**Hand-over after the visit to a can-filling plant**

The plant unloads bulk pallets of empty cans. Operators clear the leftovers by hand: tier sheets, top frames and empty pallets. They want a robot with its own gripping tool that stands beside the depalletizer and sorts these onto stacks. Other fillers have asked for the same, so plan for 400 a year.

**The work**
- All three items measure 1,118 x 1,422 mm. The heaviest weighs 20 kg. They arrive mixed, with no time for a tool change, and must be carried level.
- Stacks may stand on any side of the machine, their centres 1.8 to 2.1 m from its middle. They start at the floor and end at 1.4 m.
- One item every 12 s, two shifts a day.
- The robot is sold at a rating of 110 kg, tool included. Some customers bring their own tool, so its flange must follow ISO 9409-1-125-6-M10.

**The site**
- Fixed standing area on the concrete floor: 1.2 x 1.2 m at most.
- The plant's fork truck lifts 1.3 t, and nothing heavier may come in as one piece.
- Dust and splashed water: IP54.
- The control cabinet is a separate purchase. It gives 400 V three-phase motor power, 24 V and a field bus. Air comes at 6 bar in an 8 mm hose.

**Safety**
- The cell is fenced. If power or air fails, a frame or pallet in the tool must stay held, and the robot must not sink.
- If the control drives an axis too far, the machine must stop itself mechanically. Such a crash may cost small parts, but no large ones.

**Cost**
- Works cost of 45,000 euros for robot, tool and whatever it stands on, without the cabinet.

## Design

**What the stacks ask of the arm**

A gantry over stacks on every side would be 2 x (2.1 + 0.71) = 5.6 m square, with legs in the conveyors' way. A turning arm needs only its foot, so I take that.

The shoulder lies 270 mm ahead of the turning axis, and the flange axis 220 mm ahead of the wrist. At 2.1 m the wrist is therefore 1,610 mm ahead of the shoulder. Links of 955 and 1,025 mm, opened to 150°, span 1,913 mm, so the wrist can rise √(1,913² − 1,610²) = 1,033 mm above the shoulder. A gripped pallet's top hangs 586 mm below the wrist. With the shoulder 760 mm above the base, pallets would reach only 1.21 m. A 440 mm riser lifts that to 1.65 m. Down at the floor, the lower arm leans 79° of its 90°.

**Four driven axes, and rods for level**

Items stay flat, so the wrist needs no driven tilt. A fifth servo could hold it level, but two parallelograms do so with a 955 mm rear rod, a 1,025 mm upper rod and an elbow plate between them. The cost aim decides for the rods.

The forearm's drive could sit at the elbow. Motor and reducer weigh about 90 kg there, which adds 90 x 9.81 x 0.955 = 840 N m to the shoulder. I put it at the shoulder instead, opposite the lower arm's drive. It swings a 425 mm crank, and a drive link works the forearm.

**Torque at each axis**

| Axis | Reduction | Speed | Rated / peak |
|---|---|---|---|
| J1 turret | 139:1 | 145°/s | 3,100 / 7,800 N m |
| J2 lower arm | 158:1 | 130°/s | 3,800 / 10,000 N m |
| J3 forearm | 158:1 | 140°/s | 3,800 / 10,000 N m |
| J4 flange | 61:1 | 420°/s | 390 / 1,200 N m |

- **J1:** I estimate 1,150 kg m² at 2.1 m. To spare the elbow shaft, the control holds starts and stops to three quarters of peak torque, 5,850 N m. That gives 5.1 rad/s² and full speed in about 0.5 s. Four such bursts in 12 s average 5,850 x √(2/12) = 2,390 N m, within the rating.
- **J2:** some 225 kg beyond the elbow ask 2,100 N m at 955 mm, and the lower arm about 300 more.
- **J3:** load and wrist, 165 kg at 1,025 mm, ask 1,660 N m.
- **J4:** tool and pallet have about 30 kg m², so full speed takes about 0.2 s.

J1 to J3 use the same type of 30 N m motor, and J2 and J3 the same reducer and flange casting. This also serves the cost aim. The motors are bought stators, rotors and brakes in our own A356 castings.

**Turning past a full circle**

J1 swings 185° to either side. Cables outside the turret would wind round it, so a hollow reducer takes ten leads up through an 88 mm pipe, where they only twist. A fixed stop can't allow more than 360°. The turret's stop pin therefore pushes a slider along a curved track on the base, whose ends stop it at 187°.

**Iron for the lower arm, aluminium for the forearm**

J1's starts bend both arms sideways, to and fro, all day. At 400 a year, sand castings repay their patterns and give hollow arms without welds at the windows.

The lower arm is ductile iron with walls of about 10 mm. At J1's full peak torque I estimate ±112 MPa at its cable opening, against about ±150 that it bears. A356 bears about ±60, so it would fail at those walls. The forearm is A356 with 18 mm walls, at an estimated ±47 MPa; iron of that shape would weigh 2.6 times as much, and the lower arm would have to carry it.

Turret, crank, rods and drive link are ductile iron, the base cast iron, and the elbow plate and wrist housing A356. Castings get draft and, on most milled faces, 3 mm of stock. Several carry feet or bosses on which they are clamped for boring.

**Pivots without play**

Every passive pivot of the arm runs on tapered roller bearings. The elbow shaft, 42CrMo4, is shrunk into the forearm on a 72 mm seat that runs out to 70 mm in a 5 mm cone, because it bends most there.

The wrist's two bearings stand back to back. A ring between their cones is ground to measure for each wrist, so the nut can clamp hard without setting the preload.

**Crashes that cost a pin**

One stop pin serves in four places: 60 mm in its seat, 40 mm under a polyurethane bush. J2's peak torque, at a 190 mm lever, pushes with 53 kN. At the pin's step that gives 53,000 x 24 / 6,190 = 205 MPa in bending, and about 220 with shear. A pin bent in a crash is pulled out by its thread. A rubber buffer stops the folding elbow. J4 needs no stop, since the tool is fed through a slip ring that turns without end.

**One tool for sheets, frames and pallets**

Cups can't rely on open frames or pallet decks, and jaws would buckle a sheet. A tool changer costs time, so the tool has both.

Two cylinders of 50 mm bore draw the jaws in with 990 N each. Their buffers open to 1,590 mm and would shut to 1,390, so they always squeeze a 1,422 mm load. A rocker with two links keeps the jaws opposite and centres the load. At a friction of 0.6 they hold 1,190 N; 20 kg at 25 m/s² sideways, with its weight, asks 540. Check valves trap the air if the supply fails.

Four cylinders lower vacuum cups 55 mm below the jaws for sheets. The frame is two slotted 40 x 80 mm aluminium rails with laser-cut plates, which need no tooling.

J4 turns through 720°. A wound hose loop would chafe, so a bought slip ring with an air union feeds the tool. A tray under the wrist carries the fixed leads and keeps the ring's stator from turning.

**Riser, assembly and service**

The riser is welded from S235: a 1,000 mm floor plate, a 670 mm column and a 40 mm top plate. The base's four seats are milled after welding, so that the base stands level. Between them a 2 mm gap stays under its skirt, through which water would reach the connectors' rear. Once the base is bolted down, a bead of polyurethane sealant closes the gap all round, and the same sealant fills the eight small holes in the base's foot. Four M20 resin anchors hold the riser to the floor.

The riser goes in first. Turret, J1 reducer and base follow as one unit, then lower arm and crank with their reducers, flanges and motors, then forearm, links, wrist and rods. Cables and tool come last. Four box-section pockets on the turret take the truck's forks when the arm is moved.

Gauge pins through reamed holes set each axis's zero. Reducers and wrist pivot take their grease at plugs reached from outside; the other pivots have no grease point. The wrist's cables are clamped on both sides of each joint and hang in bows that give what the joints wind up.

**Check against the brief**

- **400 a year:** the processes suit it; encoder caps are moulded, most structural parts sand-cast.
- **Items of 1,118 x 1,422 mm, mixed and level:** met by layout; grip on real sheets and worn pallets to be tested.
- **20 kg item, 110 kg rating:** not shown yet. The tool weighs about 87 kg on estimate, which leaves 23 kg. With the item that makes 107 of 110 kg, too close for an estimate, so the tool has to be weighed before release, and lightened if it exceeds 90 kg. A heavier pallet needs a lighter tool.
- **Stacks on any side, 1.8 to 2.1 m out, floor to 1.4 m:** met in reach; at the furthest centre pallets go up to 1.65 m and sheets to 1.56 m. The jaws reach 30 mm below the load's top, so a thinner frame can't be set down fully on the bare floor. There the control opens the jaws just above the floor, so that such a frame falls the last 30 mm or less; how it lands is to be tested.
- **12 s per item:** about 8.3 s on estimate; to be tested.
- **Two shifts:** to be tested. The elbow shaft is the tightest place, at an estimated ±125 MPa of about ±150 at its seat's edge. At J1's full peak torque that leaves 1.2, and the castings of lower arm and forearm have 1.3 each, where about 1.5 is usual for a part whose break drops the load. The control therefore holds J1's starts and stops to three quarters of peak torque, which costs about 0.3 s per item. If all of the stress comes from J1, the shaft then sees 125 x 0.75 = ±94 MPa, which leaves 1.6. A shaft that still sees over ±100 MPa in the test must be thicker.
- **Flange:** met in its sizes. The tray's floor stands 3 mm below the flange's face, and the slip ring's pin and a hose clamp reach up to 33 mm below it, so a customer's tool that is wider than the flange there needs a spacer, or the tray taken off.
- **Standing area:** met, 1,000 x 1,030 mm with the cable guard.
- **1.3 t per lift:** met on estimate, to be weighed; arm 1,030 kg, riser 480 kg, 1,597 kg in all.
- **IP54:** missed. Seals, gaskets and the sealant under the base are in place, but the cable pipe's mouth in the turret's table is open and leads to the connectors' rear. The pipe stands still, so a tight rubber plate in its mouth would leave the leads only about 160 mm to twist in, and one that turns with the table 325, where they have about 480 up to the clamps on the table. A cover has to be worked out that keeps dust and splashes out and still leaves them that length; to be tested after that.
- **Supplies:** met for motor power, 24 V, bus and air; the motors' back-EMF is at most 334 V at top speed. Brakes with 90 V coils and encoders fed from outside would ask the cabinet for 90 V and 5 V, which the brief doesn't list. The brakes therefore have 24 V coils, 4 x 30 W or 5 A in all, and a converter behind the connector panel makes the encoders' 5 V from the 24 V.
- **Power or air failure:** brakes hold the arm, with 35 x 158 = 5,530 N m at J2 and J3 where weight asks 2,400 at most, and check valves the jaws; to be tested. A sheet may drop, as the cups have no reserve.
- **Mechanical stops:** provided on J1 to J3 and the elbow; crash to be tested. With J3's lower stop fully squeezed, the upper rod clears the elbow plate by only about 2 mm. Both faces are left as cast, so their tolerances must be added up before release, and the flat on the plate's hub milled if they use up the gap. The elbow buffer's two M12 screws must be renewed after a crash.
- **45,000 euros:** not costed. Shared motors and reducers, levelling rods and cast arms serve it, but all pieces and the assembly have to be priced before release.

One casting risk remains: the thick foot of the turret's far cheek may hold a shrinkage void, so the foundry should settle its feeding before the first pour.

The model below doesn't have the cover for the cable pipe's mouth yet, and the release waits for it.

design.py (build123d, millimetres) builds the pieces and their assembly, and ends with product, the parts list, where each made piece names the folder of its shop programs. Part 1 of 5:

FILE: design.py
import functools
import math
from collections import defaultdict
from contextlib import contextmanager
from types import SimpleNamespace as Sizes

from build123d import *


UP, DOWN, NEAR, FAR, AHEAD, BACK = (0, 0, 1), (0, 0, -1), (0, -1, 0), (0, 1, 0), (1, 0, 0), (-1, 0, 0)
CENTRE = [(0, 0)]


def polar(radius, angle, start=(0, 0)):
    return start[0] + radius * math.cos(math.radians(angle)), start[1] + radius * math.sin(math.radians(angle))


def circle_of(radius, count, start=0):
    return [polar(radius, start + 360 * k / count) for k in range(count)]


def corners(x, y):
    return [(x, y), (-x, y), (-x, -y), (x, -y)]


# ---- Axes and links; points in the arm's plane are (x, z)
RISER_HEIGHT, SHOULDER_OFFSET, SHOULDER_HEIGHT = 440, 270, 760
LOWER_ARM, FOREARM, WRIST_OFFSET, WRIST_DROP = 955, 1025, 220, 255
LEAN, PITCH = 27, -49.5
LEANS, PITCHES, SWING, OPENING = (-35, 90), (25, -115), 185, 150  # their ranges, J1's to either side, and the widest angle between the arms
OVERTRAVEL, HUB_OVERTRAVEL = 2, 1  # degrees from the end of a range to its stop: of J1, and of J2 and J3
SQUEEZE = 4  # degrees that J2 and J3 are free to run on after the first touch: 13 mm of a bush, of which a drive's peak torque takes about 10
CRANK_PIVOT = polar(425, 174.5)  # from shoulder and elbow, along the forearm
REAR_PIVOT = polar(320, 140)  # rear rod, from shoulder and elbow
FRONT_PIVOT = (212, 245)  # upper rod, from elbow and wrist
SHOULDER = (SHOULDER_OFFSET, RISER_HEIGHT + SHOULDER_HEIGHT)
ELBOW = polar(LOWER_ARM, 90 - LEAN, SHOULDER)
WRIST = polar(FOREARM, PITCH, ELBOW)

# ---- Castings and screws
DRAFT, STOCK, LEAD_IN = 1.5, 3, 1
K5, N7, H7 = 0.012, -0.02, 0.015  # what a bearing's seat has over the bearing's size: on a shaft, in a housing, and in a housing where it floats
PRESS = Sizes(pin=0.04, shaft=0.07)  # what pins and shafts have over their bores; the bare forearm is warmed to 120 C to take the elbow's shaft up to its flange
PLAY = Sizes(journal=0.02, pin=0.05, seat=0.07, pilot=0.15, large=0.2, turret=0.25)  # of slip fits, by their size; it goes into the bore where the pilot is bought
PITCH_OF = {3: 0.5, 4: 0.7, 5: 0.8, 6: 1, 8: 1.25, 10: 1.5, 12: 1.75, 16: 2, 20: 2.5}
TAP_DRILL = {3: 2.5, 4: 3.3, 5: 4.2, 6: 5, 8: 6.8, 10: 8.5, 12: 10.2, 16: 14, 20: 17.5}
CLEARANCE = {3: 3.4, 4: 4.5, 5: 5.5, 6: 6.6, 8: 9, 10: 11, 12: 13.5, 16: 17.5, 20: 22}
COUNTERBORE = {4: 8, 5: 10, 6: 11, 8: 15, 10: 18, 12: 20, 16: 26, 20: 40}
HEAD = {3: (5.5, 2.5), 4: (7, 3), 5: (8.5, 4), 6: (10, 5), 8: (13, 6), 10: (16, 8), 12: (18, 10), 16: (24, 14)}  # ISO 4762: across, key
HEXAGON = {6: 10, 10: 16, 12: 18, 20: 30}
CLAMP, CLIP = Sizes(bore=26, beside=23, above=15), Sizes(bore=26, high=26, thread=7)  # the middle of a cable clamp's loop lies beside and above its screw, that of a clip over it

# ---- Stops and zeros
# Each stop is the same pin in a thick polyurethane bush. At a drive's peak torque, 53 kN, the pin has 220 MPa and its seat 90; a run-on bends the pin at 160 kN,
# before the casting yields, and it is pulled by its thread and renewed.
STOP = Sizes(pin=60, cored=54, seat=72, root=16, stem=40, long=138, bush=76, wide=48, boss=46, puller=12)
# Each axis is at its zero (J1 ahead, J2 upright, J3 level, J4 as drawn) when a gauge pin slips through the reamed holes of both its links.
GAUGE = Sizes(d=8, deep=14, j1=polar(234, 148), radius=195, j2=81, j3=99, j4=6, j4_angle=150)  # j2, j3: where the hole lies in the cheek's ring; J4's pin goes in clear of the slip ring's screw

# ---- Riser
FLOOR_PLATE, FLOOR_THICK, TOP_PLATE, TOP_THICK, TOP_CORNER = 1000, 25, 810, 40, 55
COLUMN, COLUMN_WALL = 670, 12
FEET = Sizes(spots=corners(239, 223), long=130, wide=100, sunk=2)  # the base's feet stand on seats that are milled after welding
TOP_TIE_HOLES = circle_of(220, 4) + corners(220, 100)
COLUMN_HEIGHT = RISER_HEIGHT + FEET.sunk - FLOOR_THICK - TOP_THICK
ANCHORS, JACKS = corners(455, 455), corners(455, 365)
SPARE_ANCHORS = corners(150, 455) + corners(455, 150)
GUARD = Sizes(out=195, wide=330, high=180, y=70, top=380, sheet=3)

# ---- Base
BASE = Sizes(side=620, corner=28, foot=35, relief=4, skirt=285, neck=222, cone=215, top=245, wall=15, roof=205)
SNOUT = Sizes(end=-330, wide=284, high=215, roof=180, window=(206, 140), z=112)
BASE_BOLTS = corners(278, 205) + corners(236, 250)
BASE_JACKS = corners(284, 282) + corners(205, 285)
BASE_DOWELS = [(200, 200), (-200, -200)]
BASE_CLIP = Sizes(x=-110, drop=90, bore=48)  # holds all leads under the J1 pipe
PANEL = Sizes(wide=250, high=190, sheet=4, flange=6, screws=corners(114, 83), air=(68, 56), drain=(68, 20), earth=(92, 6), battery=(46, -40), battery_lead=(46, -40))
POWER_PLUG = Sizes(at=(-28, 42), long=140, cut_out=108, screws=corners(65, 16), entries=[(-28, 0), (28, 0)], entry=32)  # size 24 B; 84 from the next, for levers and fingers
SIGNAL_PLUG = Sizes(at=(-58, -42), long=80, cut_out=48, screws=corners(35, 16), entries=CENTRE, entry=25)  # size 6 B
BATTERY_SCREWS = [(39, 0), (-39, 0)]
CONVERTER = Sizes(at=(24, -36), screws=[(0, 24), (0, -24)], high=18)  # makes the encoders' 5 V; on the panel's rear, clear of the battery box's lead and screws
PANEL_UNIT_SCREWS = [(x + dx, y + dy) for (x, y), spots in ((POWER_PLUG.at, POWER_PLUG.screws), (SIGNAL_PLUG.at, SIGNAL_PLUG.screws), (PANEL.battery, BATTERY_SCREWS)) for dx, dy in spots]
# J1 turns more than once round, so the turret's stop pin pushes a slider along a curved track on the base until that meets the track's end
SLIDER = Sizes(radius=268, d=40, high=73, foot=(70, 15), wide=52, play=0.5, guide=0.2)
SLIDER_TRAVEL = round(SWING + OVERTRAVEL - 180 + 2 * math.degrees(math.asin((STOP.bush + SLIDER.d) / 4 / SLIDER.radius)), 1)  # degrees to either side
TRACK = Sizes(thick=40, half=135, inner=229, angle=29, screws=[(-315, y) for y in range(-90, 100, 45)] + [(-290, y) for y in (-120, 120)])

# ---- J1: hollow cycloidal reducer of the RV-320C class, centre gear and pinion
J1 = Sizes(case=440, pilot=370, carrier=340, spigot=160, height=110, face=85, ratio=35.61, case_screws=circle_of(205, 16, 11.25), carrier_screws=circle_of(135, 12, 15),
           passages=circle_of(88, 4, 135))
PINION_BEARING, CIRCLIP = (45, 75, 16), Sizes(groove=42.5, wide=1.85, thick=1.75)  # DIN 471, for a shaft of 45
J1_GEARS = Sizes(module=3, wheel=78, pinion=20, low=33, face=30, hub=120, bore=106, pilot=146, screws=circle_of(84, 6))
J1_MOTOR = polar(J1_GEARS.module * (J1_GEARS.wheel + J1_GEARS.pinion) / 2, 252)
J1_MOTOR_TURN = 225
MOTOR_GUARD = Sizes(y=-130, clear=10, front=150, leg=58, low=40, high=240, foot=42, sheet=6, screws=[(21, -97), (45, -97)])  # in the motor's frame
PIPE = Sizes(d=100, bore=88, flange=138, thick=8, long=228, o_ring=105, screws=circle_of(61, 4, 45))

# ---- Turret; its origin is on the J1 axis, in the face that lies on the reducer
TURRET_Z = RISER_HEIGHT + BASE.top + J1.face
TABLE = Sizes(radius=248, rim=78, top=110, chamber=78, gallery=222, block=46, boss=120, motor=210, bearing=69, pinion_bearing=82,
              front=296, front_holes=[(x, side * y) for x, y in ((244, 100), (244, 130), (244, 160), (215, 160)) for side in (1, -1)], rim_holes=[polar(235, a) for a in (130, 164, 181, 198, 215)])
TABLE_PORT = Sizes(radius=247, angle=172, z=57)  # grease goes in here, down through the reducer, and by a hose to the connector panel
TABLE_CLAMPS = {"J1": ((-160, 0), 200), "J2": ((146, -92), -65), "J3": ((146, 92), 65), "arm": ((170, 0), 15)}  # where each bundle is held, and its heading
CHEEK = Sizes(inner=210, outer=250, radius=222, bore=330, centre=(SHOULDER_OFFSET, SHOULDER[1] - TURRET_Z), cable_hole=(165, 135),
              tie_holes=[(124, 125), (124, 175), (150, 200), (215, 115), (240, 135), (325, 180)], spare=[(74 + 18 * k, 74) for k in range(5)])
RIBS = Sizes(front=275, rear=94, thick=30, toe=40, knee=170, shelf=196, face=178, clear=192)  # they brace each cheek against J1's torque, and stay clear of the hubs
EAR = (CHEEK.centre[0] + REAR_PIVOT[0], CHEEK.centre[1] + REAR_PIVOT[1])
EAR_RADIUS, CHEEK_PAD = 56, CHEEK.centre[1] + CHEEK.radius + 12
POCKET = Sizes(long=124, wide=180, high=100, wall=8, x=(-72, 217), y=CHEEK.outer + STOCK, z=12, pad=27, screw_z=-14, screws=[(-25, 0), (25, 0)])

# ---- J2 and J3: cycloidal reducers of the RV-500N class, inside
SHOULDER_DRIVE = Sizes(case=325, pilot=270, carrier=262, spigot=162, o_ring=210, passages=circle_of(97, 4, 180), face=208, seat=150, end=76, ratio=158, case_screws=circle_of(150, 16, 11.25),
                       carrier_screws=[polar(118, side + step) for side in (0, 90, 180, 270) for step in (-30, -18, -6, 6, 18, 30)])
FLANGE = Sizes(thick=30, recess=290, sunk=8, spigot=10, screws=[polar(195, side + step) for side in (90, 270) for step in (-75, -50, -25, 0, 25, 50, 75)],
               spare=corners(195, 20) + circle_of(195, 2), vents=circle_of(66, 6), web=-4)
HUB = Sizes(radius=185, inner=56, floor=12, recess=342, chamber=256, arm_face=204, crank_face=172, tie_holes=circle_of(105, 6), port_y=102, arm_port=155, crank_port=80)
HUB_STOP = Sizes(radius=232, angle=257.5, lug=206, nose=16, face=166)  # a pin in each cheek, and two lugs on each hub
STOP_SPOT = polar(HUB_STOP.radius, HUB_STOP.angle, CHEEK.centre)
ELBOW_STOP = Sizes(radius=232, angle=-25, tail=210, nose=24, at=OPENING + 5)  # a pin in the lower arm meets a tail on the crank, 12 degrees before the drive link would

# ---- Links: outlines run anticlockwise; (x, z, r) is a rounded corner, ((x, z), r) an arc about that centre
ARM = Sizes(root=-162, head=-132, parting=-95, wall=10, radius=75, boss=-143,
            outline=[(40, 70, 25), (40, -180, 25), (560, -168, 400), ((LOWER_ARM, 0), 72)],
            spine=[(520, 40, 10), (1000, 40, 10), (972, 114, 22), (925, 104, 60), (770, 110, 300), (600, 86, 200)], spine_near=-116, spine_toe=(606, 84),
            windows=[(330, 70), (500, 56), (690, 50)], way_in=(530, 96), way_out=(790, 8), tie_hole=(966, 93), clamps=[260, 410], clamp_face=78, spare=[(x, y) for x in (752, 800) for y in (-100, -74)],
            clip=((690, 14), -6), pads=[(205, 0, 46, -198), (272, -24, 32, -186)], pad_holes=[(21 * k - 31.5, 0) for k in range(4)])  # pads: radius, angle, width, face
FOLD_STOP = Sizes(long=64, high=44, thick=34, middle=(0, 8), screws=[(-18, 12), (18, 12)], sunk=13,
                  screw=12, tilt=-8)  # the buffer's holder: its screws are 12.9, and it is tilted so that the lower arm lands flat on it and loads both alike
FORE = Sizes(half=50, face=52, wall=18, slot=27,
             outline=[(CRANK_PIVOT, 55), (-235, 30, 120), (-105, 5, 40), ((0, 0), 70), (105, 6, 30), (230, 12, 80), (340, 66, 120), (930, -42, 300), ((FOREARM, 0), 56),
                      (700, 138, 900), (330, 212, 900), (-10, 204, 150), (-290, 152, 300)],
             windows=[((-240, 98), 88, 12), ((-112, 122), 104, 15), ((437, 122), 135, -8), ((712, 68), 155, -9)], window=55,
             pads=[(-300, 148), (30, 204), (585, 160)], pad_high=8, tie_holes=[(-303, 112), (-60, 58), (320, 92), (938, 12)],
             buffer=(170, 68), buffer_screws=[polar(z, 90 + FOLD_STOP.tilt, polar(x, FOLD_STOP.tilt)) for x, z in FOLD_STOP.screws],
             clips=[((-20, 155), 12, 1), ((290, 142), -8, 2), ((830, 32), -22, 3)], earth=(335, 112))  # clips: place, heading, the window it comes through
CRANK = Sizes(boss=120, wall=18, web=20, near=-36, gate=-90, gauge_face=168, tie_holes=[(-205, -54), (-240, -50)], rest=(0, 104), relief=(-350, -34))
EYE = Sizes(radius=43, wide=38, lip=4, bore=55, pair=34, journal=30, nut=9, retainer=6, screws=circle_of(35.5, 4, 45), cored=42)
ROD = Sizes(wide=24, waist=12, flare=27)
LINK = Sizes(wide=34, waist=16, flare=34, near=-22, far=16, pin=40, flange=68, screws=circle_of(27, 3, 90))
ROD_PIN = Sizes(flange=72, thick=10, recess=80, pilot=40, reach=26, screws=circle_of(28, 6))
HORN = Sizes(near=54, far=86, prong=92, radius=59, foot=(228, 165), tie_holes=[(12, 82), (42, 88), (72, 94), (226, 96), (226, -40)], pad=Sizes(x=215, y=34, low=8, high=68),
             clamp=(228, -12))
UPPER_ROD_Y, REAR_ROD_Y = 109, 187
PLATE = Sizes(near=131, far=165, hub=101, radius=60, spacer=3, cored=64, flat=47, feet=[(186, 180), (-172, 200), (66, 66), (-58, 78)], tie_holes=[(-146, 180), (0, 200), (126, 122)])
ELBOW_BEARING = Sizes(bore=70, outside=110, wide=25, cup=19, shoulder=105)  # 32014; a shoulder at the cup's thin face clears the cage
PIVOT_BEARING = Sizes(bore=50, outside=80, wide=20, cup=15.5, shoulder=77)  # 32010
ELBOW_SHAFT = Sizes(seat=72, run_out=5, seal=60, flange=110, thick=12, screws=circle_of(46, 6), cone=66, backs=(91, 101), nut=15, end=142.5)  # cone, backs of the cups, end: from the arm's middle
PIVOT = Sizes(seal=8, lip=11, nut=13, proud=4)  # the elbow plate's seal, 3 clear of the cone; the locknut, and how far a shaft ends proud of the seat's face
WRIST_PIVOT = Sizes(backs=22, shoulder=72, cored=68, boss=52, seal=7, sleeve=60, seat=65, flange=100, thick=8, screws=circle_of(41, 6), set_screw=-68, ports=[(-28, -11), (-28, 11)], top=65)
SETTING = Sizes(d=57, bore=PIVOT_BEARING.bore + 0.2, long=8, longest=8.9, preload=0.02, lip=(62, 3))  # the ring that is ground to measure for each wrist; long: its gap between bearings of nominal width
ELBOW_CAP, PIVOT_CAP = Sizes(d=150, sheet=5, ear=8.5, screws=circle_of(74, 4, 45)), Sizes(d=118, thick=8, sunk=3, screws=circle_of(50, 4, 45))

# ---- Wrist; its origin is on the wrist pivot
GEARBOX = Sizes(top=-85, bottom=-150, radius=102, front=-134, sump=-139, vent=(WRIST_OFFSET + 20, 24), inlet=(WRIST_OFFSET, -125), reliefs=(-50, 50), relief_top=-108)
J4 = Sizes(case=200, pilot=140, carrier=136, long=80, ratio=32.54, screws=[polar(86, a) for a in range(0, 360, 30) if a % 180 != 90], output=circle_of(54, 12, 15), shaft=25,
           passages=circle_of(26, 3), tray_screws=circle_of(91, 6, 15))
J4_GEARS = Sizes(module=2, wheel=41, pinion=22, top=-109, face=20)
J4_MOTOR = (WRIST_OFFSET, -J4_GEARS.module * (J4_GEARS.wheel + J4_GEARS.pinion) / 2)
TOOL_FLANGE = Sizes(d=160, thick=20, pilot=80, screws=circle_of(62.5, 6), dowel=polar(62.5, 30))  # ISO 9409-1-125-6-M10
BOX = Sizes(x=266, y=18, wide=102, deep=84, top=135, low=-20, wall=6, lid=3, gasket=3, squeezed=2, screws=[(46, 56), (46, 20)], earth=(80, 30))  # holes in its rear wall, (y, z)
BOX_SOCKETS = Sizes(power=(310, 62), signal=(342, 62), entry=(43, 100), bus=BOX.screws[1], air=BOX.screws[0])  # on the near wall (x, z), on rear and front wall (y, z)
ENTRY = Sizes(d=32, circle=7.5, leads=(9, 8, 8, 8), earth=4)  # the wrist's leads lie round the earth lead

# ---- Servo motors; z runs from the mounting face to the encoder
MAIN = Sizes(name="Main", size=174, plate=18, front=35, stack=130, rear=85, wall=22, cap=45, pilot=114.3, bolt=12, bolts=circle_of(100, 4, 45), tie=8, ties=circle_of(82, 4, 22.5), tie_long=160,
             socket=32, hub=55, o_ring=150, register=146, gap=104, winding=17, out=40, step=3, shaft=28, key=(8, 7, 28), front_bearing=(30, 62, 16), rear_bearing=(25, 52, 15), seal=47, seat=36, brake=(120, 36), brake_key=(8, 7, 16), end_screw=8)
SMALL = Sizes(name="Wrist", size=130, plate=12, front=26, stack=60, rear=62, wall=18, cap=36, pilot=110, bolt=8, bolts=circle_of(72.5, 4, 45), tie=5, ties=circle_of(61, 4, 22.5), tie_long=90,
              socket=20, hub=41, o_ring=115, register=106, gap=76, winding=12, out=43.5, step=24, shaft=16, key=(5, 5, 16), front_bearing=(20, 47, 14), rear_bearing=(17, 40, 12), seal=35, seat=26, brake=(88, 24), brake_key=(6, 6, 16), end_screw=6)
BRAKE_SCREWS, BOARD_SCREWS = circle_of(37, 3, 60), circle_of(25, 3, 60)
BOARD, BOARD_THICK, BOARD_RING, CAP_WALL, CAP_SOCKET_Z = 60, 1.6, 9, 2.5, 14
BRAKE_HUB, WAVE = 18, Sizes(room=3, sheet=0.5, pressed=0.2)  # the front bearing locates the shaft; the rear one slides, and a wave spring preloads both
HOLDER = Sizes(foot=-4, long=10, d=12, shank=8, sunk=6, magnet=(6, 3))  # keeps the magnet 7 from the steel and 1.8 from the sensor under the board, which then sees about 50 mT
PLUGS = {20: Sizes(d=34, long=52, elbow=36, reach=44), 32: Sizes(d=46, long=70, elbow=48, reach=62)}  # M23 and M40 motor plugs, by their thread

# ---- Tool; its origin is on the J4 axis, at the rails' top
RAIL = Sizes(long=1570, wide=40, high=80, y=293, slot=8.2, lip=4.3, deep=12.5)
FRAME_WIDE = 2 * RAIL.y + RAIL.wide
CENTRE_PLATE = Sizes(long=410, thick=20, window=(18, 165, 110), screws=[(x, y) for x in (-160, -80, 0, 80, 160) for y in (-RAIL.y, RAIL.y)], spare=corners(80, 172) + corners(80, 252))
POSTS, POST_HIGH = corners(150, 150), 90
UPPER_PLATE, UPPER_THICK, ADAPTER_HIGH = 380, 15, 101
# The tray hangs on the wrist. Under it a slip ring with an air union takes bus, 24 V and air through J4, so no lead moves when the tool turns
SLIP_RING = Sizes(d=240, bore=162, foot=32, high=86, screws=circle_of(105, 4, 45), pin=(0, 135), inlet=(17, 60), outlet=(262, 16))  # angle and height of the ports on stator and rotor
TRAY = Sizes(d=670, high=64, sheet=3, gap=5, seam=2, clamp=(275, -45), loop=((285, 86), 14), hub=164, hub_high=25)
TOOL_DROP = ADAPTER_HIGH + UPPER_THICK + POST_HIGH + CENTRE_PLATE.thick
VALVE_PLATE = Sizes(x=425, wide=140, sheet=5, screws=corners(45, RAIL.y), units=[(0, -140), (0, 140)], grommets=[(0, -205), (0, 205)])
VALVES = [-108 + 23 * k for k in range(8)]
DUCT = Sizes(x=312, wide=80, high=60, wall=4)
CROSS_PLATE = Sizes(x=475, wide=160, sheet=8, screws=corners(60, RAIL.y))
JAW_CYLINDER = Sizes(x=415, long=144, wide=148, high=64, stroke=100, gap=12, plate=16, ports=(-52, 52), feet=[(x, y) for x in (-5, 55) for y in (-55, 55)], screws=[(-45, 0), (45, 0)],
                     grooves=(-42, -14, 14, 42), piston=50)
JAW = Sizes(inner=615, outer=820, wide=290, top=5, sheet=8, bar=530, bar_high=70, tongue=240, deep=135, ribs=(-68, 68), rib_deep=100)  # tongue and ribs
GRIP = Sizes(d=25, high=25, give=2.5, spots=[(x, -118) for x in (-95, -35, 35, 95)])  # rubber buffers on each tongue: shut they stand 1390 apart, so they squeeze the load
PALLET = 1422
JAW_GRIP = JAW.outer - GRIP.high + GRIP.give - PALLET / 2
JAW_SWITCH = (JAW_CYLINDER.piston - JAW_GRIP, JAW_CYLINDER.grooves[2])  # over the piston of a loaded jaw, which bends by under 0.1; an empty one runs 13.5 further
ROCKER = Sizes(arm=110, thick=15, top=-1, lug=(590, 104), link=8, pin=10, bush=12)  # with two links it keeps the jaws opposite, so they centre the load
# The rocker's pin is let through the centre plate, and its screw draws its shoulder against the plate with 20 kN. Both pistons pushing one way, 2360 N at 21 below the plate,
# ask 9 kN of that; with the screw slack, the pin would have 70 MPa and its seat 65, and the bush has 35 at its edge
ROCKER_PIVOT = Sizes(seat=20, journal=30, bush=34, bush_long=14, collar=(42, 2), head=6, boss=32, screw=10, washer=(28, 10.5, 4))
ROCKER_SEAT = ROCKER.top - ROCKER.thick - ROCKER_PIVOT.collar[1]  # where the bush's collar lies on the pin's head
ROCKER_TURN = math.degrees(math.acos(JAW_CYLINDER.stroke / 2 / ROCKER.arm))
ROCKER_PIN = polar(ROCKER.arm, ROCKER_TURN)
JAW_LINK, JAW_LINK_Z = math.dist(ROCKER_PIN, ROCKER.lug), ROCKER.top - ROCKER.thick - ROCKER.link - 1
LIFT = Sizes(x=568, y=395, d=45, high=140, stroke=80, foot=-140, cup=44, bracket=90, top=-8, sheet=5)
PAD = Sizes(x=690, y=352, bracket=55, top=-26, low=-105)
SLOT_Z = -60  # the lower slot in a rail's side
EJECTORS, SENSORS = corners(548, RAIL.y), [(-750, RAIL.y), (750, -RAIL.y)]


# ---------------------------------------------------------------- Features

def facing(at, way):
    """The place of a face at that point, its z pointing out of the metal."""
    return Plane(origin=at, z_dir=way, x_dir=FAR if way[0] else AHEAD).location


def flank(point, y, way):
    """The same for a face across the arm, at a point of the arm's plane."""
    return facing((point[0], y, point[1]), way)


def lift(at, z):
    return at * Pos(0, 0, z)


def spread(at, spots):
    return [at * Pos(*spot) for spot in spots]


def half_section(profile):
    return Face(Wire.make_polygon([(r, 0, z) for r, z in profile]))


def spun(profile):
    return Solid.revolve(half_section(profile), 360, Axis.Z)


def broken(profile, size=0.5):
    """A half section, anticlockwise, with its square outside corners chamfered."""
    out = []
    for before, here, after in zip(profile[-1:] + profile, profile, profile[1:] + profile[:1]):
        a, b = Vector(here) - Vector(before), Vector(after) - Vector(here)
        c = min(size, a.length / 2.5, b.length / 2.5)
        square = here[0] > 0 and a.normalized().cross(b.normalized()).Z > 0.99
        out += [tuple(Vector(here) - a.normalized() * c)[:2], tuple(Vector(here) + b.normalized() * c)[:2]] if square else [here]
    return out


def stepped(outside, inside=(), start=0, chamfer=0.5):
    """The half section of a turned piece. outside, inside: (diameter, z at its end), both rising from start."""
    wall = lambda steps: [p for (d, z), (_, z0) in zip(steps, [(0, start), *steps]) for p in ((d / 2, z0), (d / 2, z))]
    return broken(wall(outside) + wall(inside or [(0, outside[-1][1])])[::-1], chamfer)


def outline(nodes, inset=0):
    """A face on XY, bounded by straight lines between rounded corners and arcs."""
    def tangents(rings):
        ways = []
        for (a, ra), (b, rb) in zip(rings, rings[1:] + rings[:1]):
            ways.append((b - a).normalized().rotate(Axis.Z, -math.degrees(math.asin((rb - ra) / (b - a).length))))
        return ways

    left = lambda v: Vector(-v.Y, v.X)
    rings = [(Vector(n[0]), n[1]) if len(n) == 2 else (Vector(n[:2]), 0) for n in nodes]
    ways = tangents(rings)
    for k, node in enumerate(nodes):
        if len(node) == 3:
            a, b = ways[k - 1], ways[k]
            r = math.copysign(node[2], a.cross(b).Z)
            rings[k] = (rings[k][0] + (left(a) + left(b)) * (r / (1 + a.dot(b))), r)
    edges = []
    for k, (centre, r) in enumerate(rings):
        after, r_after = rings[(k + 1) % len(rings)]
        a, b = centre - left(ways[k - 1]) * (r - inset), centre - left(ways[k]) * (r - inset)
        edges += [Edge.make_tangent_arc(a, ways[k - 1], b), Edge.make_line(b, after - left(ways[k]) * (r_after - inset))]
    return Face(Wire(edges))


def oblong(centre, long, wide, angle=0):
    return [(polar((long - wide) / 2, angle + turn, centre), wide / 2) for turn in (0, 180)]


def box_outline(x0, x1, y0, y1, radius):
    return [(x0, y0, radius), (x1, y0, radius), (x1, y1, radius), (x0, y1, radius)]


def block(nodes, low, high, edge=0, parting=None, inset=0, slope=0, draft=DRAFT):
    """A cast body from z = low to high, drafted both ways from the parting, its edges rounded; slope tilts its top along x."""
    parting = (low + high) / 2 if parting is None else parting
    halves = []
    for end in (low, high):
        if end != parting:
            way = math.copysign(1, end - parting)
            top = Pos(0, 0, end) * outline(nodes, inset + abs(end - parting) * math.tan(math.radians(draft)))
            half = Solid.make_loft([(Pos(0, 0, parting) * outline(nodes, inset)).outer_wire(), top.outer_wire()], ruled=True)
            if slope and way > 0:
                half = half.split(Plane((0, 0, high), z_dir=(-slope, 0, 1)), Keep.BOTTOM)
            rim = max((f for f in half.faces() if f.normal_at().Z * way > 0.9), key=lambda f: f.area)
            halves.append(half.fillet(edge, rim.edges()) if edge else half)
    return halves[0].fuse(*halves[1:]) if halves[1:] else halves[0]


def slab(nodes, y0, y1, edge=0, parting=None, **more):
    """The same across the arm: its outline lies in the arm's plane."""
    return Rot(90, 0, 0) * block(nodes, -y1, -y0, edge, None if parting is None else -parting, **more)


def drum(point, radius, y0, y1, edge=3, parting=None):
    """A round boss across the arm, drafted from the parting."""
    parting = (y0 + y1) / 2 if parting is None else parting
    r = lambda y: radius - abs(y - parting) * math.tan(math.radians(DRAFT))
    wall = [(r(y), y) for y in sorted({y0, y1, min(max(parting, y0), y1)})]
    face = half_section([(0, y0), *wall, (0, y1)])
    rounded = [v for v in face.vertices() if v.X > 0 and v.Z in (y0, y1) and v.Z != parting]
    return flank(point, 0, FAR) * Solid.revolve(face.fillet_2d(edge, rounded) if edge else face, 360, Axis.Z)


def rib(x, side, toe, knee):
    """A cast rib across the arm, from the table to a cheek; toe, knee: (y, z) at the ends of its sloping back."""
    body = block(box_outline(x - RIBS.thick / 2 - 3, x + RIBS.thick / 2 + 3, *sorted((side * toe[0], side * (CHEEK.inner + 10))), 6), 30, knee[1], 0, 30, draft=1.05)
    back = Plane((x, side * knee[0], knee[1]), z_dir=(0, side * (toe[1] - knee[1]), knee[0] - toe[0]))
    body = body.split(back, Keep.BOTTOM)
    return body.fillet(4, [edge for edge in body.edges() if edge.center().Z > toe[1] + 10 and abs(back.to_local_coords(edge.center()).Z) < 1e-4 and edge.length > 60])


machined, FEATURES = [], {}


def piece(make):
    """Builds a piece once, and keeps the list of its machined features for the workshop."""
    @functools.cache
    @functools.wraps(make)
    def built(*sizes):
        first = len(machined)
        shape = make(*sizes)
        FEATURES[shape] = machined[first:]
        return shape
    return built


def cut(kind, cutter, at, spots, **sizes):
    machined.append(Sizes(kind=kind, at=at, spots=spots, **sizes))
    add([place * cutter for place in spread(at, spots)], mode=Mode.SUBTRACT)


def face_round(at, d, inside=0, stock=STOCK):
    """A round face, milled down from its stock."""
    cut("round", spun([(0, 0), (d / 2, 0), (d / 2, stock + 1), (0, stock + 1)]), at, CENTRE, d=d, inside=inside, stock=stock)


def face_flat(at, long, wide, spots=((0, 0),), stock=STOCK):
    """A pad, milled down from its stock."""
    cut("flat", Solid.extrude(outline(box_outline(-long / 2, long / 2, -wide / 2, wide / 2, 10)), (0, 0, stock + 1)), at, spots, long=long, wide=wide, stock=stock)


def bore(at, *steps, cored=0, lead=0, rough=None):
    """A stepped seat, each step (diameter, depth); the step that is named by lead has a lead-in. cored: the cast hole's diameter, or one for each step.
    The step that is named by rough is finished later, in line with its mate."""
    wall, top = [], 0
    for k, (d, depth) in enumerate(steps):
        wall += [(d / 2 + LEAD_IN, -top), (d / 2, -top - LEAD_IN)] if k == lead else [(d / 2, -top)]
        wall, top = wall + [(d / 2, -depth)], depth
    cut("bore", spun([(0, 0), *wall, (0, -top)]), at, CENTRE, steps=steps, cored=cored, lead=lead, rough=rough)


def line_bore(at, d, start, depth):
    """Finishes a roughed seat, which starts that far behind this face, through the wider bore in front of it."""
    machined.append(Sizes(kind="line", at=at, spots=CENTRE, d=d, start=start, depth=depth))


def back_bore(at, d, shoulder, depth):
    """Finishes a roughed seat and its shoulder, which look away from this face, through the narrower bore in front of them."""
    machined.append(Sizes(kind="back", at=at, spots=CENTRE, d=d, shoulder=shoulder, depth=depth))


def lead_in(at, d):
    """The chamfer at the mouth of a bore that is cut from its other end."""
    cut("lead", spun([(0, 0), (d / 2 + LEAD_IN, 0), (d / 2, -LEAD_IN), (0, -LEAD_IN)]), at, CENTRE, d=d)


def spigot(at, d, high, around):
    """A pilot that stands on a face: all round it is milled down."""
    ring = [(d / 2, 0), (around / 2, 0), (around / 2, high + STOCK + 1), (d / 2 - 0.5, high + STOCK + 1), (d / 2 - 0.5, high), (d / 2, high - 0.5)]
    cut("spigot", spun(ring), at, CENTRE, d=d, high=high, around=around)


def drill_point(d, depth):
    return [(d / 2, -depth), (0, -depth - d / 2 * math.tan(math.radians(31)))]


def tap(at, spots, size, depth, through=False, pitch=None):
    pitch = pitch or PITCH_OF[size]
    core = TAP_DRILL[size] if pitch == PITCH_OF.get(size) else size - pitch
    drilled = depth if through else depth + math.ceil(2.5 * pitch)
    end = [(0, -depth)] if through else [(core / 2, -depth), *drill_point(core, drilled)]
    cut("tap", spun([(0, 0), (size / 2, 0), (size / 2, -depth), *end]), at, spots, size=size, pitch=pitch, d=core, depth=depth, drilled=drilled, through=through)


def drill(at, spots, d, depth, through=True, ream=False):
    pilot = d - (0.5 if d > 13 else 0.2) * ream
    end = [(d / 2, -depth), (0, -depth)] if through else [(d / 2, -depth), (pilot / 2, -depth), *drill_point(pilot, depth + 1)] if ream else drill_point(d, depth)
    cut("drill", spun([(0, 0), (d / 2, 0), *end]), at, spots, d=d, pilot=pilot, depth=depth, through=through, ream=ream)


def counterbore(at, spots, d, depth):
    cut("counterbore", spun([(0, 0), (d / 2, 0), (d / 2, -depth), (0, -depth)]), at, spots, d=d, depth=depth)


def screw_holes(at, spots, size, depth, sunk=0):
    """Clearance holes, counterbored if the heads are sunk."""
    drill(at, spots, CLEARANCE[size], depth)
    if sunk:
        counterbore(at, spots, COUNTERBORE[size], sunk)


def keyway(at, long, wide, depth):
    """A slot with round ends, along x."""
    cut("slot", Solid.extrude(outline(oblong((0, 0), long, wide)), (0, 0, -depth)), at, CENTRE, long=long, wide=wide, depth=depth)


def arc_slot(at, radius, wide, angle, depth):
    """A curved slot with round ends, on the -x side of its centre; it runs through that angle to either side."""
    edge = lambda r, way: Vector(polar(r, 180 + way * angle))
    tip = lambda way: Vector(polar(wide / 2, 180 + way * (angle + 90), tuple(edge(radius, way))))
    walls = [Edge.make_three_point_arc(edge(r, -1), edge(r, 0), edge(r, 1)) for r in (radius - wide / 2, radius + wide / 2)]
    ends = [Edge.make_three_point_arc(edge(radius - wide / 2, way), tip(way), edge(radius + wide / 2, way)) for way in (-1, 1)]
    cut("arc", Solid.extrude(Face(Wire(walls + ends)), (0, 0, -depth)), at, CENTRE, radius=radius, wide=wide, angle=angle, depth=depth)


def face_groove(at, bore_d, cord):
    """Takes an O-ring in a face, squeezed by a quarter."""
    inner, wide, depth = bore_d / 2 - 0.175 * cord, 1.35 * cord, 0.75 * cord
    cut("groove", spun([(inner, 0), (inner + wide, 0), (inner + wide, -depth), (inner, -depth)]), at, CENTRE, inner=inner, wide=wide, depth=depth)


def grease_port(at, wall, passage=5):
    """Takes a taper plug DIN 906, or the grease gun's nipple in its place."""
    tap(at, CENTRE, 8, 12, pitch=1)
    drill(at, CENTRE, passage, wall)


def clamp_frame(spot, heading):
    """The place of the screw of a cable clamp whose loop lies over that spot."""
    return Pos(*spot) * Rot(0, 0, heading) * Pos(0, -CLAMP.beside)


def radial(radius, angle, z):
    """The place of a face on a drum about z."""
    return Rot(0, 0, angle) * facing((radius, 0, z), AHEAD)


def holes(spots, d):
    return [Pos(*spot) * Face(Wire.make_circle(d / 2)) for spot in spots]


def turn(profile):
    """The turned body of a piece, about z."""
    machined.append(Sizes(kind="turned", profile=profile))
    revolve(half_section(profile), Axis.Z)


def ring_groove(outside, d, low, wide):
    """A groove round a turned piece."""
    machined.append(Sizes(kind="ring", outside=outside, d=d, low=low, wide=wide))
    add(spun([(d / 2, low), (outside, low), (outside, low + wide), (d / 2, low + wide)]), mode=Mode.SUBTRACT)


def allowance(sheet):
    """The flat length of a square bend whose inner radius is twice the sheet."""
    return math.pi / 2 * (2 + 0.43) * sheet


def setback(sheet):
    """From the outside of a flange to the middle of its bend, in the flat."""
    return 3 * sheet - allowance(sheet) / 2


def fold(flat, sheet, bends=()):
    """Sheet metal: the flat, folded square along each (from, to, angle); what lies left of a line moves."""
    machined.append(Sizes(kind="sheet", flat=flat, sheet=sheet, bends=bends, radius=2 * sheet))
    body, wide = Solid.extrude(flat.face(), (0, 0, sheet)), allowance(sheet)
    for a, b, angle in bends:
        a, b = Vector(a), Vector(b)
        line = Plane(a, x_dir=b - a, z_dir=UP)
        zone = line * Pos(0, -wide / 2, -1) * Solid.make_box((b - a).length, wide, sheet + 2)
        strip = Compound(body.intersect(zone).solids())
        parts = sorted(body.cut(zone).solids(), key=lambda s: line.to_local_coords(s.center()).Y)
        axis = Axis(line.from_local_coords((0, -wide / 2, 3 * sheet if angle > 0 else -2 * sheet)), line.x_dir)
        knees = [Solid.revolve(f, 90, axis if angle > 0 else axis.reverse()) for f in strip.faces() if abs(line.to_local_coords(f.center()).Y + wide / 2) < 1e-4]
        body = parts[0].fuse(*knees, *(p.translate(-line.y_dir * wide).rotate(axis, angle) for p in parts[1:]))
    add(body)


def teeth(module, count, low, high, backlash=0.15):
    """Cuts involute teeth of 20 degrees into a blank; a tooth stands on +x."""
    machined.append(Sizes(kind="teeth", module=module, count=count, low=low, high=high, backlash=backlash))
    pitch, press = module * count / 2, math.radians(20)
    base, root, tip = pitch * math.cos(press), pitch - 1.25 * module, pitch + module + 0.5
    roll = lambda r: math.tan(t := math.acos(min(base / r, 1))) - t
    half = lambda r: math.degrees(math.pi / count / 2 + backlash / 2 / pitch - roll(pitch) + roll(r))
    radii = [max(base, root) + (tip - max(base, root)) * (k / 5) ** 1.5 for k in range(6)]
    edges = [Edge.make_three_point_arc(polar(root, -half(root)), (root, 0), polar(root, half(root))), Edge.make_line(polar(tip, half(tip)), polar(tip, -half(tip)))]
    for way in (1, -1):
        edges.append(Edge.make_spline([Vector(polar(r, way * half(r))) for r in radii]))
        edges += [Edge.make_line(polar(root, way * half(root)), polar(base, way * half(base)))] if root < base else []
    gap = Pos(0, 0, low) * Solid.extrude(Face(Wire(edges)), (0, 0, high - low))
    add([Rot(0, 0, (k + 0.5) * 360 / count) * gap for k in range(count)], mode=Mode.SUBTRACT)


def broach(bore_d, wide, deep, low, high):
    """A keyway to DIN 6885 through a hub, toward +x."""
    machined.append(Sizes(kind="keyway", wide=wide, to=bore_d / 2 + deep, low=low, high=high))
    add(Pos(0, -wide / 2, low) * Solid.make_box(bore_d / 2 + deep, wide, high - low), mode=Mode.SUBTRACT)


# ---------------------------------------------------------------- Riser and base

@piece
def make_floor_plate():
    with BuildPart() as plate:
        with BuildSketch() as flat:
            RectangleRounded(FLOOR_PLATE, FLOOR_PLATE, 30)
        fold(flat.sketch, FLOOR_THICK)
        top = facing((0, 0, FLOOR_THICK), UP)
        screw_holes(top, ANCHORS + SPARE_ANCHORS, 20, FLOOR_THICK)
        tap(top, JACKS, 20, FLOOR_THICK, through=True)
    return plate.part


@piece
def make_riser_wall():
    with BuildPart() as wall:
        with BuildSketch() as flat:
            Rectangle(COLUMN - COLUMN_WALL, COLUMN_HEIGHT)
        fold(flat.sketch, COLUMN_WALL)
    return wall.part


@piece
def make_top_plate():
    with BuildPart() as plate:
        with BuildSketch() as flat:
            Rectangle(TOP_PLATE, TOP_PLATE)
            chamfer(flat.vertices(), TOP_CORNER)
            Circle(150, mode=Mode.SUBTRACT)
        fold(flat.sketch, TOP_THICK)
        drill(facing((0, 0, TOP_THICK), UP), TOP_TIE_HOLES, CLEARANCE[6], TOP_THICK)  # for the fixture's screws
        seats = facing((0, 0, TOP_THICK - FEET.sunk), UP)
        face_flat(seats, FEET.long, FEET.wide, FEET.spots, FEET.sunk)
        tap(seats, BASE_BOLTS, 20, TOP_THICK - FEET.sunk, through=True)
        drill(seats, BASE_DOWELS, 16, TOP_THICK - FEET.sunk, ream=True)
    return plate.part


@piece
def make_cable_guard():
    line = GUARD.wide / 2 - setback(GUARD.sheet)
    with BuildPart() as guard:
        with BuildSketch() as flat:
            Rectangle(2 * (line + GUARD.out - setback(GUARD.sheet)), GUARD.high)
        h = GUARD.high / 2
        fold(flat.sketch, GUARD.sheet, [((line, h), (line, -h), 90), ((-line, -h), (-line, h), 90)])
    return guard.part


@functools.cache
def base_window():
    """The opening behind the connector panel."""
    wide, high = SNOUT.window
    return facing((SNOUT.end + 40, 0, SNOUT.z), BACK) * Solid.extrude(outline(box_outline(-wide / 2, wide / 2, -high / 2, high / 2, 15)), (0, 0, 90))


@functools.cache
def cast_base():
    half, c = BASE.side / 2, BASE.corner
    foot = [(x, y, 10) for x, y in ((half - c, -half), (half, c - half), (half, half - c), (half - c, half), (c - half, half), (-half, half - c), (-half, c - half), (c - half, -half))]
    with BuildPart() as base:
        add(block(foot, BASE.relief, BASE.foot, 4, BASE.relief))
        for turn_by in (0, 180):
            for y0, y1 in ((178, 268), (-268, -178)):
                add(Rot(0, 0, turn_by) * block(box_outline(178, 300, y0, y1, 12), -STOCK, BASE.relief, 0, BASE.relief))
        with BuildSketch(Plane.XZ) as bell:
            Polygon((0, BASE.foot - 1), (BASE.skirt + 14, BASE.foot - 1), (BASE.skirt, BASE.foot + 8), (BASE.neck + 2, BASE.cone), (BASE.neck, BASE.top - 6),
                    (J1.carrier / 2 + 4, BASE.top - 5), (J1.carrier / 2, BASE.top + STOCK), (0, BASE.top + STOCK), align=None)
            fillet([v for v in bell.vertices() if BASE.neck - 1 < v.X < BASE.skirt + 1], 10)
        revolve(axis=Axis.Z)
        add(block(box_outline(SNOUT.end - 5.8, -120, -SNOUT.wide / 2, SNOUT.wide / 2, 8), BASE.relief, SNOUT.high + STOCK, 3, BASE.relief, draft=1.05))
        for turn_by in (0, 90, 180):
            add(Rot(0, 0, turn_by) * block(box_outline(-90, 90, 6 - half, -240, 12), BASE.foot - 5, BASE.foot + 17, 5, BASE.foot - 5, draft=15))
        with BuildSketch(Plane.XZ) as room:
            Polygon((0, -STOCK), (BASE.skirt - 30, -STOCK), (BASE.skirt - 32, BASE.foot + 50), (BASE.neck - BASE.wall + 4, BASE.roof + STOCK), (160, BASE.roof + STOCK), (157, BASE.roof - STOCK),
                    (PIPE.d / 2 - STOCK, BASE.roof - STOCK), (PIPE.d / 2 - STOCK - 2, BASE.top + STOCK), (0, BASE.top + STOCK), align=None)
            fillet([v for v in room.vertices() if 200 < v.X < BASE.skirt - 31], 12)
        revolve(axis=Axis.Z, mode=Mode.SUBTRACT)
        add(block(box_outline(SNOUT.end + 20, -140, 20 - SNOUT.wide / 2, SNOUT.wide / 2 - 20, 16), -STOCK, SNOUT.roof + 4, 8, -STOCK), mode=Mode.SUBTRACT)
        add(base_window(), mode=Mode.SUBTRACT)
    return base.part


@piece
def make_base():
    with BuildPart() as base:
        add(cast_base())
        under, top, rear = facing((0, 0, 0), DOWN), facing((0, 0, BASE.top), UP), facing((SNOUT.end, 0, SNOUT.z), BACK)
        face_flat(under, FEET.long, FEET.wide, FEET.spots)
        drill(under, [(x, -y) for x, y in BASE_DOWELS], 16, 22, through=False, ream=True)
        roof, drain = facing((0, 0, BASE.roof), DOWN), [(x, -y) for x, y in J1.passages[:1]]
        face_round(roof, 316, PIPE.d - 10)
        screw_holes(roof, J1.carrier_screws, 16, BASE.top - BASE.roof)
        tap(roof, PIPE.screws, 6, 14)
        face_groove(roof, PIPE.o_ring, 2)
        tap(roof, drain, 12, 14, pitch=1)
        drill(roof, drain, 8, BASE.top - BASE.roof)
        tap(roof, [(BASE_CLIP.x, 0)], 8, 16)
        face_round(top, J1.carrier + 10, PIPE.d - 10)
        bore(top, (J1.spigot + PLAY.pilot, 8), (PIPE.d, BASE.top - BASE.roof), cored=PIPE.d - 10)
        screw_holes(facing((0, 0, BASE.foot + 8), UP), BASE_BOLTS, 20, BASE.foot + 8, sunk=10)
        drill(facing((0, 0, BASE.foot), UP), BASE_JACKS, 14, 8, through=False)
        drill(facing((0, 0, BASE.foot), UP), BASE_JACKS, CLEARANCE[6], BASE.foot + STOCK)
        face_flat(rear, SNOUT.wide + 10, 2 * SNOUT.z + 4, stock=6)
        tap(rear, PANEL.screws, 6, 11)
        seat = facing((0, 0, SNOUT.high), UP)
        face_flat(seat, 112, SNOUT.wide + 6, [(2 - TRACK.inner - 56, 0)])
        arc_slot(lift(seat, STOCK), TRACK.inner - 2 + 20, 40, TRACK.angle + 5, STOCK)
        tap(seat, TRACK.screws, 12, 21)
        drill(seat, [GAUGE.j1], GAUGE.d, GAUGE.deep, through=False, ream=True)
    return base.part


@piece
def make_stop_track():
    """The slider's foot runs in the channel under it, and its post meets the ends of the slot."""
    t, s, channel = TRACK, SLIDER, SLIDER.foot[1] + SLIDER.play
    half = [(-t.half / math.tan(math.radians(t.angle)), t.half, 6), (SNOUT.end, t.half, 6)]
    with BuildPart() as track:
        with BuildSketch() as flat:
            add(outline([(0, 0, 6), *half, *[(x, -y, r) for x, y, r in half[::-1]]]))
            Circle(t.inner, mode=Mode.SUBTRACT)
        fold(flat.sketch, t.thick)
        top = facing((0, 0, t.thick), UP)
        arc_slot(facing((0, 0, 0), DOWN), s.radius, s.wide + s.guide, t.angle + 1, channel)
        arc_slot(top, s.radius, s.d + s.play, SLIDER_TRAVEL, t.thick - channel)
        screw_holes(top, t.screws, 12, t.thick, sunk=13)
    return track.part

@piece
def make_stop_slider():
    """The flanks of its foot are curved about the J1 axis, which lies toward +x."""
    s, cut_wide = SLIDER, 24
    with BuildPart() as slider:
        turn(stepped([s.foot, (s.d, s.high)], chamfer=1))
        for side in (1, -1):
            arc_slot(facing((s.radius, 0, 0), DOWN), s.radius + side * (s.wide + cut_wide) / 2, cut_wide, 7, s.foot[1])
    return slider.part


@piece
def make_connector_panel():
    with BuildPart() as panel:
        with BuildSketch() as flat:
            RectangleRounded(PANEL.wide, PANEL.high, 8)
            with Locations(*PANEL.screws):
                Circle(CLEARANCE[6] / 2, mode=Mode.SUBTRACT)
            for connector in (POWER_PLUG, SIGNAL_PLUG):
                with Locations(connector.at):
                    RectangleRounded(connector.cut_out, 35, 2, mode=Mode.SUBTRACT)
            with Locations(PANEL.battery_lead):
                Circle(5, mode=Mode.SUBTRACT)
            with Locations(PANEL.earth):
                Circle(CLEARANCE[6] / 2, mode=Mode.SUBTRACT)
        fold(flat.sketch, PANEL.sheet)
        top = facing((0, 0, PANEL.sheet), UP)
        tap(top, PANEL_UNIT_SCREWS, 4, PANEL.sheet, through=True)
        tap(top, [(CONVERTER.at[0] + x, CONVERTER.at[1] + y) for x, y in CONVERTER.screws], 4, PANEL.sheet, through=True)
        tap(top, [PANEL.air, PANEL.drain], 12, PANEL.sheet, through=True, pitch=1)
    return panel.part


@piece
def make_cable_pipe():
    with BuildPart() as pipe:
        turn(stepped([(PIPE.flange, 0), (PIPE.d - PLAY.seat, PIPE.long)], [(PIPE.bore, PIPE.long)], -PIPE.thick, 1))
        screw_holes(facing((0, 0, -PIPE.thick), DOWN), PIPE.screws, 6, PIPE.thick)
    return pipe.part


# ---------------------------------------------------------------- Turret

def cheek(y0, y1, ear):
    """One side of the turret, with the ring that takes a shoulder flange."""
    x, z = CHEEK.centre
    nodes = [(-8 if ear else 49, 12, 10), (280, 12, 10), (300, 60, 60), (x + 112, z - 204, 12), (CHEEK.centre, CHEEK.radius + 2)]  # the near one stands clear of the motor's seat
    nodes += [(x - 95, z + 226, 40), (EAR, EAR_RADIUS), (-6, z + 60, 120)] if ear else []
    pad = slab(box_outline(x - 45, x + 45, z + 190, CHEEK_PAD - 1, 8), y0 + 5, y1 - 5, 3)
    feet = [Pos(x + dx - 9, y0 + 7, z + 200) * Solid.make_box(18, y1 - y0 - 14, EAR[1] + EAR_RADIUS - z - 200) for dx in (-25, 25)]  # as high as the ear: it stands on them while it is bored, and they are milled off after
    openings = [drum(at, radius, y0 - 40, y1 + 40, 0) for at, radius in ((CHEEK.centre, CHEEK.bore / 2 - STOCK), (CHEEK.cable_hole, 23))]
    openings += [drum(STOP_SPOT, STOP.cored / 2 + 1, y0 - 40, y1 + 40, 0)]
    lugs = [] if ear else [slab(oblong(polar(CHEEK.radius - 2, 160, CHEEK.centre), 110, 36, 70), y0 + 5, y1 - 18, 3)]
    return slab(nodes, y0, y1, 2.5).fuse(pad, *feet, *lugs, *braces(1 if ear else -1)).cut(*openings)


def braces(side):
    """A cheek's two ribs, and between them a saddle under the hub that holds the stop pin."""
    r, (x, z) = RIBS, CHEEK.centre
    front = [(r.front - 4, 36, 8), (r.front + 18, 70, 60), (x + 106, z - 200, 14), (x + 126, z - 156, 8)]
    saddle = [(r.rear - 18, 36, 8), *front, (CHEEK.centre, -r.clear), (x - 186, z + 60, 6), (x - 212, z + 60, 6), (x - 216, z - 40, 100), (r.rear - 18, z - 130, 100)]
    near, far = sorted((side * r.face, side * (CHEEK.inner + 2)))
    over_motor = Pos(*J1_MOTOR, TABLE.motor) * Solid.make_cylinder(TABLE.boss - 2, z)  # room for the cutter that faces the motor's seat
    return [rib(r.front, side, (r.toe, STOP.seat), (r.knee, r.shelf)), rib(r.rear, side, (80, TABLE.top - 10), (r.knee, r.shelf + 60)),
            slab(saddle, near, far, 4, side * (CHEEK.inner + 2)).cut(over_motor)]


def stop_core(at):
    """The cast hole of a stop pin's blind seat, with its print."""
    r = STOP.cored / 2
    return at * spun([(0, STOCK - STOP.seat), (r - 2, STOCK - STOP.seat), (r, 0), (r - 1, 40), (0, 40)])


def pinion_room():
    """The hollow of the J1 motor's boss."""
    mouth = MAIN.pilot / 2 - STOCK
    return Pos(*J1_MOTOR) * spun([(0, 120), (66, 120), (74, 128), (74, 176), (mouth, 196), (mouth, TABLE.motor + 40), (0, TABLE.motor + 40)])


@functools.cache
def cast_turret():
    with BuildPart() as turret:
        with BuildSketch(Plane.XZ) as table:
            Polygon((0, -STOCK), (TABLE.radius, -STOCK), (TABLE.radius - 3, TABLE.rim), (200, TABLE.top), (0, TABLE.top), align=None)
            fillet([v for v in table.vertices() if v.X > 0 and v.Y > 0], 14)
        revolve(axis=Axis.Z)
        add(block(box_outline(100, TABLE.front, 5 - CHEEK.outer, CHEEK.outer - 5, 24), -STOCK, TABLE.block, 8, -STOCK))
        add(Rot(90, 0, 0) * drum((SLIDER.radius, 0), STOP.boss + 2, -STOCK, STOP.seat + 12, 6, -STOCK))  # holds J1's stop pin
        add(block(box_outline(-TABLE.radius - 4, -200, -40, 40, 5), -STOCK, 22, 2, -STOCK, draft=1.05))  # the gate's pad
        boss = Rot(90, 0, 0) * drum((J1_MOTOR[0], -J1_MOTOR[1]), TABLE.boss, -STOCK, TABLE.motor + STOCK, 3, -STOCK)
        add(boss.split(Plane((0, -CHEEK.outer - STOCK, 0), z_dir=FAR)))
        add(cheek(-CHEEK.outer - STOCK, -CHEEK.inner, False))
        add(cheek(CHEEK.inner, CHEEK.outer + STOCK, True))
        for x in POCKET.x:
            for y in (-POCKET.y, POCKET.y - POCKET.pad):
                add(Pos(x - 48, y, -34) * Solid.make_box(96, POCKET.pad, 92))
        for y in (150, 205):  # the far rear pad is carried out from the table
            add(Pos(POCKET.x[0] - 48, y, -STOCK) * Solid.make_box(96, 40, TABLE.block + STOCK))
        with BuildSketch(Plane.XZ) as chamber:
            Polygon((0, -STOCK), (J1.pilot / 2 - STOCK, -STOCK), (J1.pilot / 2 - STOCK - 1, 38), (TABLE.gallery, 38), (TABLE.gallery, TABLE.chamber - 8), (190, TABLE.chamber),
                    (98, TABLE.chamber), (94, TABLE.bearing - STOCK), (72, TABLE.bearing - STOCK), (71.5, TABLE.bearing + 13), (59.5, TABLE.bearing + 13), (59, TABLE.bearing + 27),
                    (50, TABLE.bearing + 27), (49.5, TABLE.top - 6), (51, TABLE.motor + STOCK), (0, TABLE.motor + STOCK), align=None)
            fillet([v for v in chamber.vertices() if v.X > 170 and v.Y > 0], 6)
        revolve(axis=Axis.Z, mode=Mode.SUBTRACT)
        add([pinion_room(), stop_core(J1_STOP)], mode=Mode.SUBTRACT)
    return turret.part


TABLE_PLUG, J1_STOP = radial(TABLE_PORT.radius, TABLE_PORT.angle, TABLE_PORT.z), facing((SLIDER.radius, 0, -STOCK), DOWN)
TABLE_CLAMP_SCREWS = [tuple(clamp_frame(*clamp).position)[:2] for clamp in TABLE_CLAMPS.values()]


def pin_recess(at, deep, web):
    """Takes a rod pin: a recess for its flange, its pilot bore and its screws."""
    bore(at, (ROD_PIN.recess, deep), (ROD_PIN.pilot, deep + web), lead=1)
    tap(at * Pos(0, 0, -deep), ROD_PIN.screws, 6, web, through=True)


@piece
def make_turret():
    with BuildPart() as turret:
        add(cast_turret())
        under = facing((0, 0, 0), DOWN)
        drill(facing((0, 0, -STOCK), DOWN), [(x, -y) for x, y in TABLE.front_holes + TABLE.rim_holes], CLEARANCE[6], 50)  # for the fixture's screws
        drill(facing((0, 0, 92), UP), TABLE.rim_holes, CLEARANCE[6], 48)
        drill(facing((0, 0, 92), UP), [GAUGE.j1], GAUGE.d + 2, 56, through=False)
        drill(facing((*GAUGE.j1, -STOCK), DOWN), CENTRE, GAUGE.d, 40, ream=True)
        bore(J1_STOP, (STOP.pin, STOP.seat), cored=STOP.cored - 2)
        face_round(under, J1.case + 4, J1.pilot - 2 * STOCK)
        bore(under, (J1.pilot + PLAY.turret, 27), cored=J1.pilot - 2 * STOCK - 2)
        tap(under, J1.case_screws, 12, 26)
        grease_port(TABLE_PLUG, TABLE_PORT.radius - TABLE.gallery + 3)
        tap(facing((0, 0, TABLE.top), UP), TABLE_CLAMP_SCREWS, 8, 14)
        roof = facing((0, 0, TABLE.bearing), DOWN)
        face_round(roof, 196, 142)
        bore(roof, (150 + N7, 16), (142, 18), (125, 30), (106, TABLE.top - TABLE.bearing + 1), cored=(142, 118, 118, 98))  # the shoulder bears on the gear bearing's outer ring only
        floor = facing((*J1_MOTOR, TABLE.top + 7), UP)
        face_round(floor, 84)
        bore(floor, (PINION_BEARING[1] + H7, TABLE.top + 7 - TABLE.pinion_bearing + 1), (68, TABLE.top + 7 - TABLE.chamber))
        seat = facing((*J1_MOTOR, TABLE.motor), UP) * Rot(0, 0, J1_MOTOR_TURN)
        face_round(seat, 2 * TABLE.boss - 10, MAIN.pilot - 8)
        bore(seat, (MAIN.pilot, 6), cored=MAIN.pilot - 8)
        tap(seat, MAIN.bolts, MAIN.bolt, 22)
        tap(seat, MOTOR_GUARD.screws, 6, 12)
        tap(flank((0, 0), -CHEEK.outer - STOCK, NEAR), CHEEK.spare, 6, 12)
        for way, y, gauge in ((NEAR, -CHEEK.outer, GAUGE.j2), (FAR, CHEEK.outer, -GAUGE.j3)):
            ring = flank(CHEEK.centre, y, way)
            face_round(ring, 2 * CHEEK.radius + 8, CHEEK.bore - 2 * STOCK)
            bore(ring, (CHEEK.bore, CHEEK.outer - CHEEK.inner), cored=CHEEK.bore - 2 * STOCK)
            tap(ring, FLANGE.screws, 16, 28)
            drill(ring, [polar(GAUGE.radius, gauge)], GAUGE.d, CHEEK.outer - CHEEK.inner, ream=True)
            bore(flank(STOP_SPOT, y + way[1] * STOCK, way), (STOP.pin + 12, STOCK), (STOP.pin, STOCK + STOP.seat), cored=STOP.cored - 2, lead=1)
            outside, ties = flank((0, 0), y + way[1] * STOCK, way), [(x, -way[1] * z) for x, z in CHEEK.tie_holes]
            drill(outside, ties, 9, 26, through=False)
            drill(lift(outside, -26), ties, CLEARANCE[6], CHEEK.outer + STOCK - RIBS.face - 26)
            face_flat(facing((CHEEK.centre[0], y - way[1] * 20, CHEEK_PAD), UP), 76, 40, stock=EAR[1] + EAR_RADIUS - CHEEK_PAD)
            for x in POCKET.x:
                tap(flank((x, POCKET.screw_z), way[1] * POCKET.y, way), POCKET.screws, 12, POCKET.pad, through=True)
        pin_recess(flank(EAR, CHEEK.outer + STOCK, FAR), CHEEK.outer + STOCK - rod_pin_seat(REAR_ROD_Y, 1), rod_pin_seat(REAR_ROD_Y, 1) - CHEEK.inner)
    return turret.part


def rod_pin_seat(rod_y, side):
    """Where a rod pin's flange bears, on that side of the rod."""
    return rod_y + side * (EYE.wide / 2 - EYE.lip + ROD_PIN.reach)


@piece
def make_stop_pin():
    """z = 0 is the mouth of its seat, and it stands out toward +z."""
    s, tip = STOP, STOP.long - STOP.seat
    seat, stem = (s.pin + PRESS.pin) / 2, s.stem / 2 - 0.1
    with BuildPart() as pin:
        turn(broken([(0, -s.seat), (seat, -s.seat), (seat, 0), (seat - 2, 0), (stem, s.root), (stem, tip), (0, tip)], 1))
        tap(facing((0, 0, tip), UP), CENTRE, s.puller, 20)
    return pin.part


@piece
def make_fork_pocket():
    with BuildPart() as pocket:
        with BuildSketch(Plane.YZ):
            RectangleRounded(POCKET.wide, POCKET.high, 10)
            RectangleRounded(POCKET.wide - 2 * POCKET.wall, POCKET.high - 2 * POCKET.wall, 2, mode=Mode.SUBTRACT)
        extrude(amount=POCKET.long / 2, both=True)
        z = POCKET.screw_z - POCKET.z
        screw_holes(flank((0, z), POCKET.wide / 2, FAR), POCKET.screws, 12, POCKET.wall)
        keyway(flank((0, z), -POCKET.wide / 2, NEAR), 72, 22, POCKET.wall)
    return pocket.part


@piece
def make_motor_guard():
    """Shields the J1 motor's plugs; its flat is the upright plate, seen from the motor."""
    g, s = MOTOR_GUARD, setback(MOTOR_GUARD.sheet)
    with BuildPart() as guard:
        with BuildSketch() as flat:
            add(outline([(-g.leg, 2 * s - g.foot, 4), (-g.clear, 2 * s - g.foot, 4), (-g.clear, g.high, 10), (-g.front, g.high, 10), (-g.front, g.low, 10), (-g.leg, g.low, 8)]))
            add(holes([(-x, 2 * s - y + g.y) for x, y in g.screws], CLEARANCE[6]), mode=Mode.SUBTRACT)
        fold(flat.sketch, g.sheet, [((-g.clear, s), (-g.leg, s), 90)])
    return guard.part


@functools.cache
def cast_shoulder_flange():
    """z = 0 lies on the cheek, and +z points to the motor."""
    boss = CHEEK.outer - SHOULDER_DRIVE.face
    with BuildPart() as flange:
        with BuildSketch(Plane.XZ) as shape:
            Polygon((54, FLANGE.thick - FLANGE.sunk + STOCK), (53, FLANGE.web), (74, FLANGE.web), (78, -boss - STOCK), (131, -boss - STOCK), (134, -FLANGE.spigot + 1), (CHEEK.bore / 2 + STOCK, -FLANGE.spigot + 1),
                    (CHEEK.bore / 2 + STOCK + 0.5, -STOCK), (CHEEK.radius, -STOCK), (CHEEK.radius - 1, FLANGE.thick), (FLANGE.recess / 2 + 3, FLANGE.thick),
                    (FLANGE.recess / 2 - 3, FLANGE.thick - FLANGE.sunk + STOCK), align=None)
            fillet([v for v in shape.vertices() if v.Y == FLANGE.thick or (v.X, v.Y) in ((74, FLANGE.web), (134, 1 - FLANGE.spigot))], 4)
        revolve(axis=Axis.Z)
    return flange.part
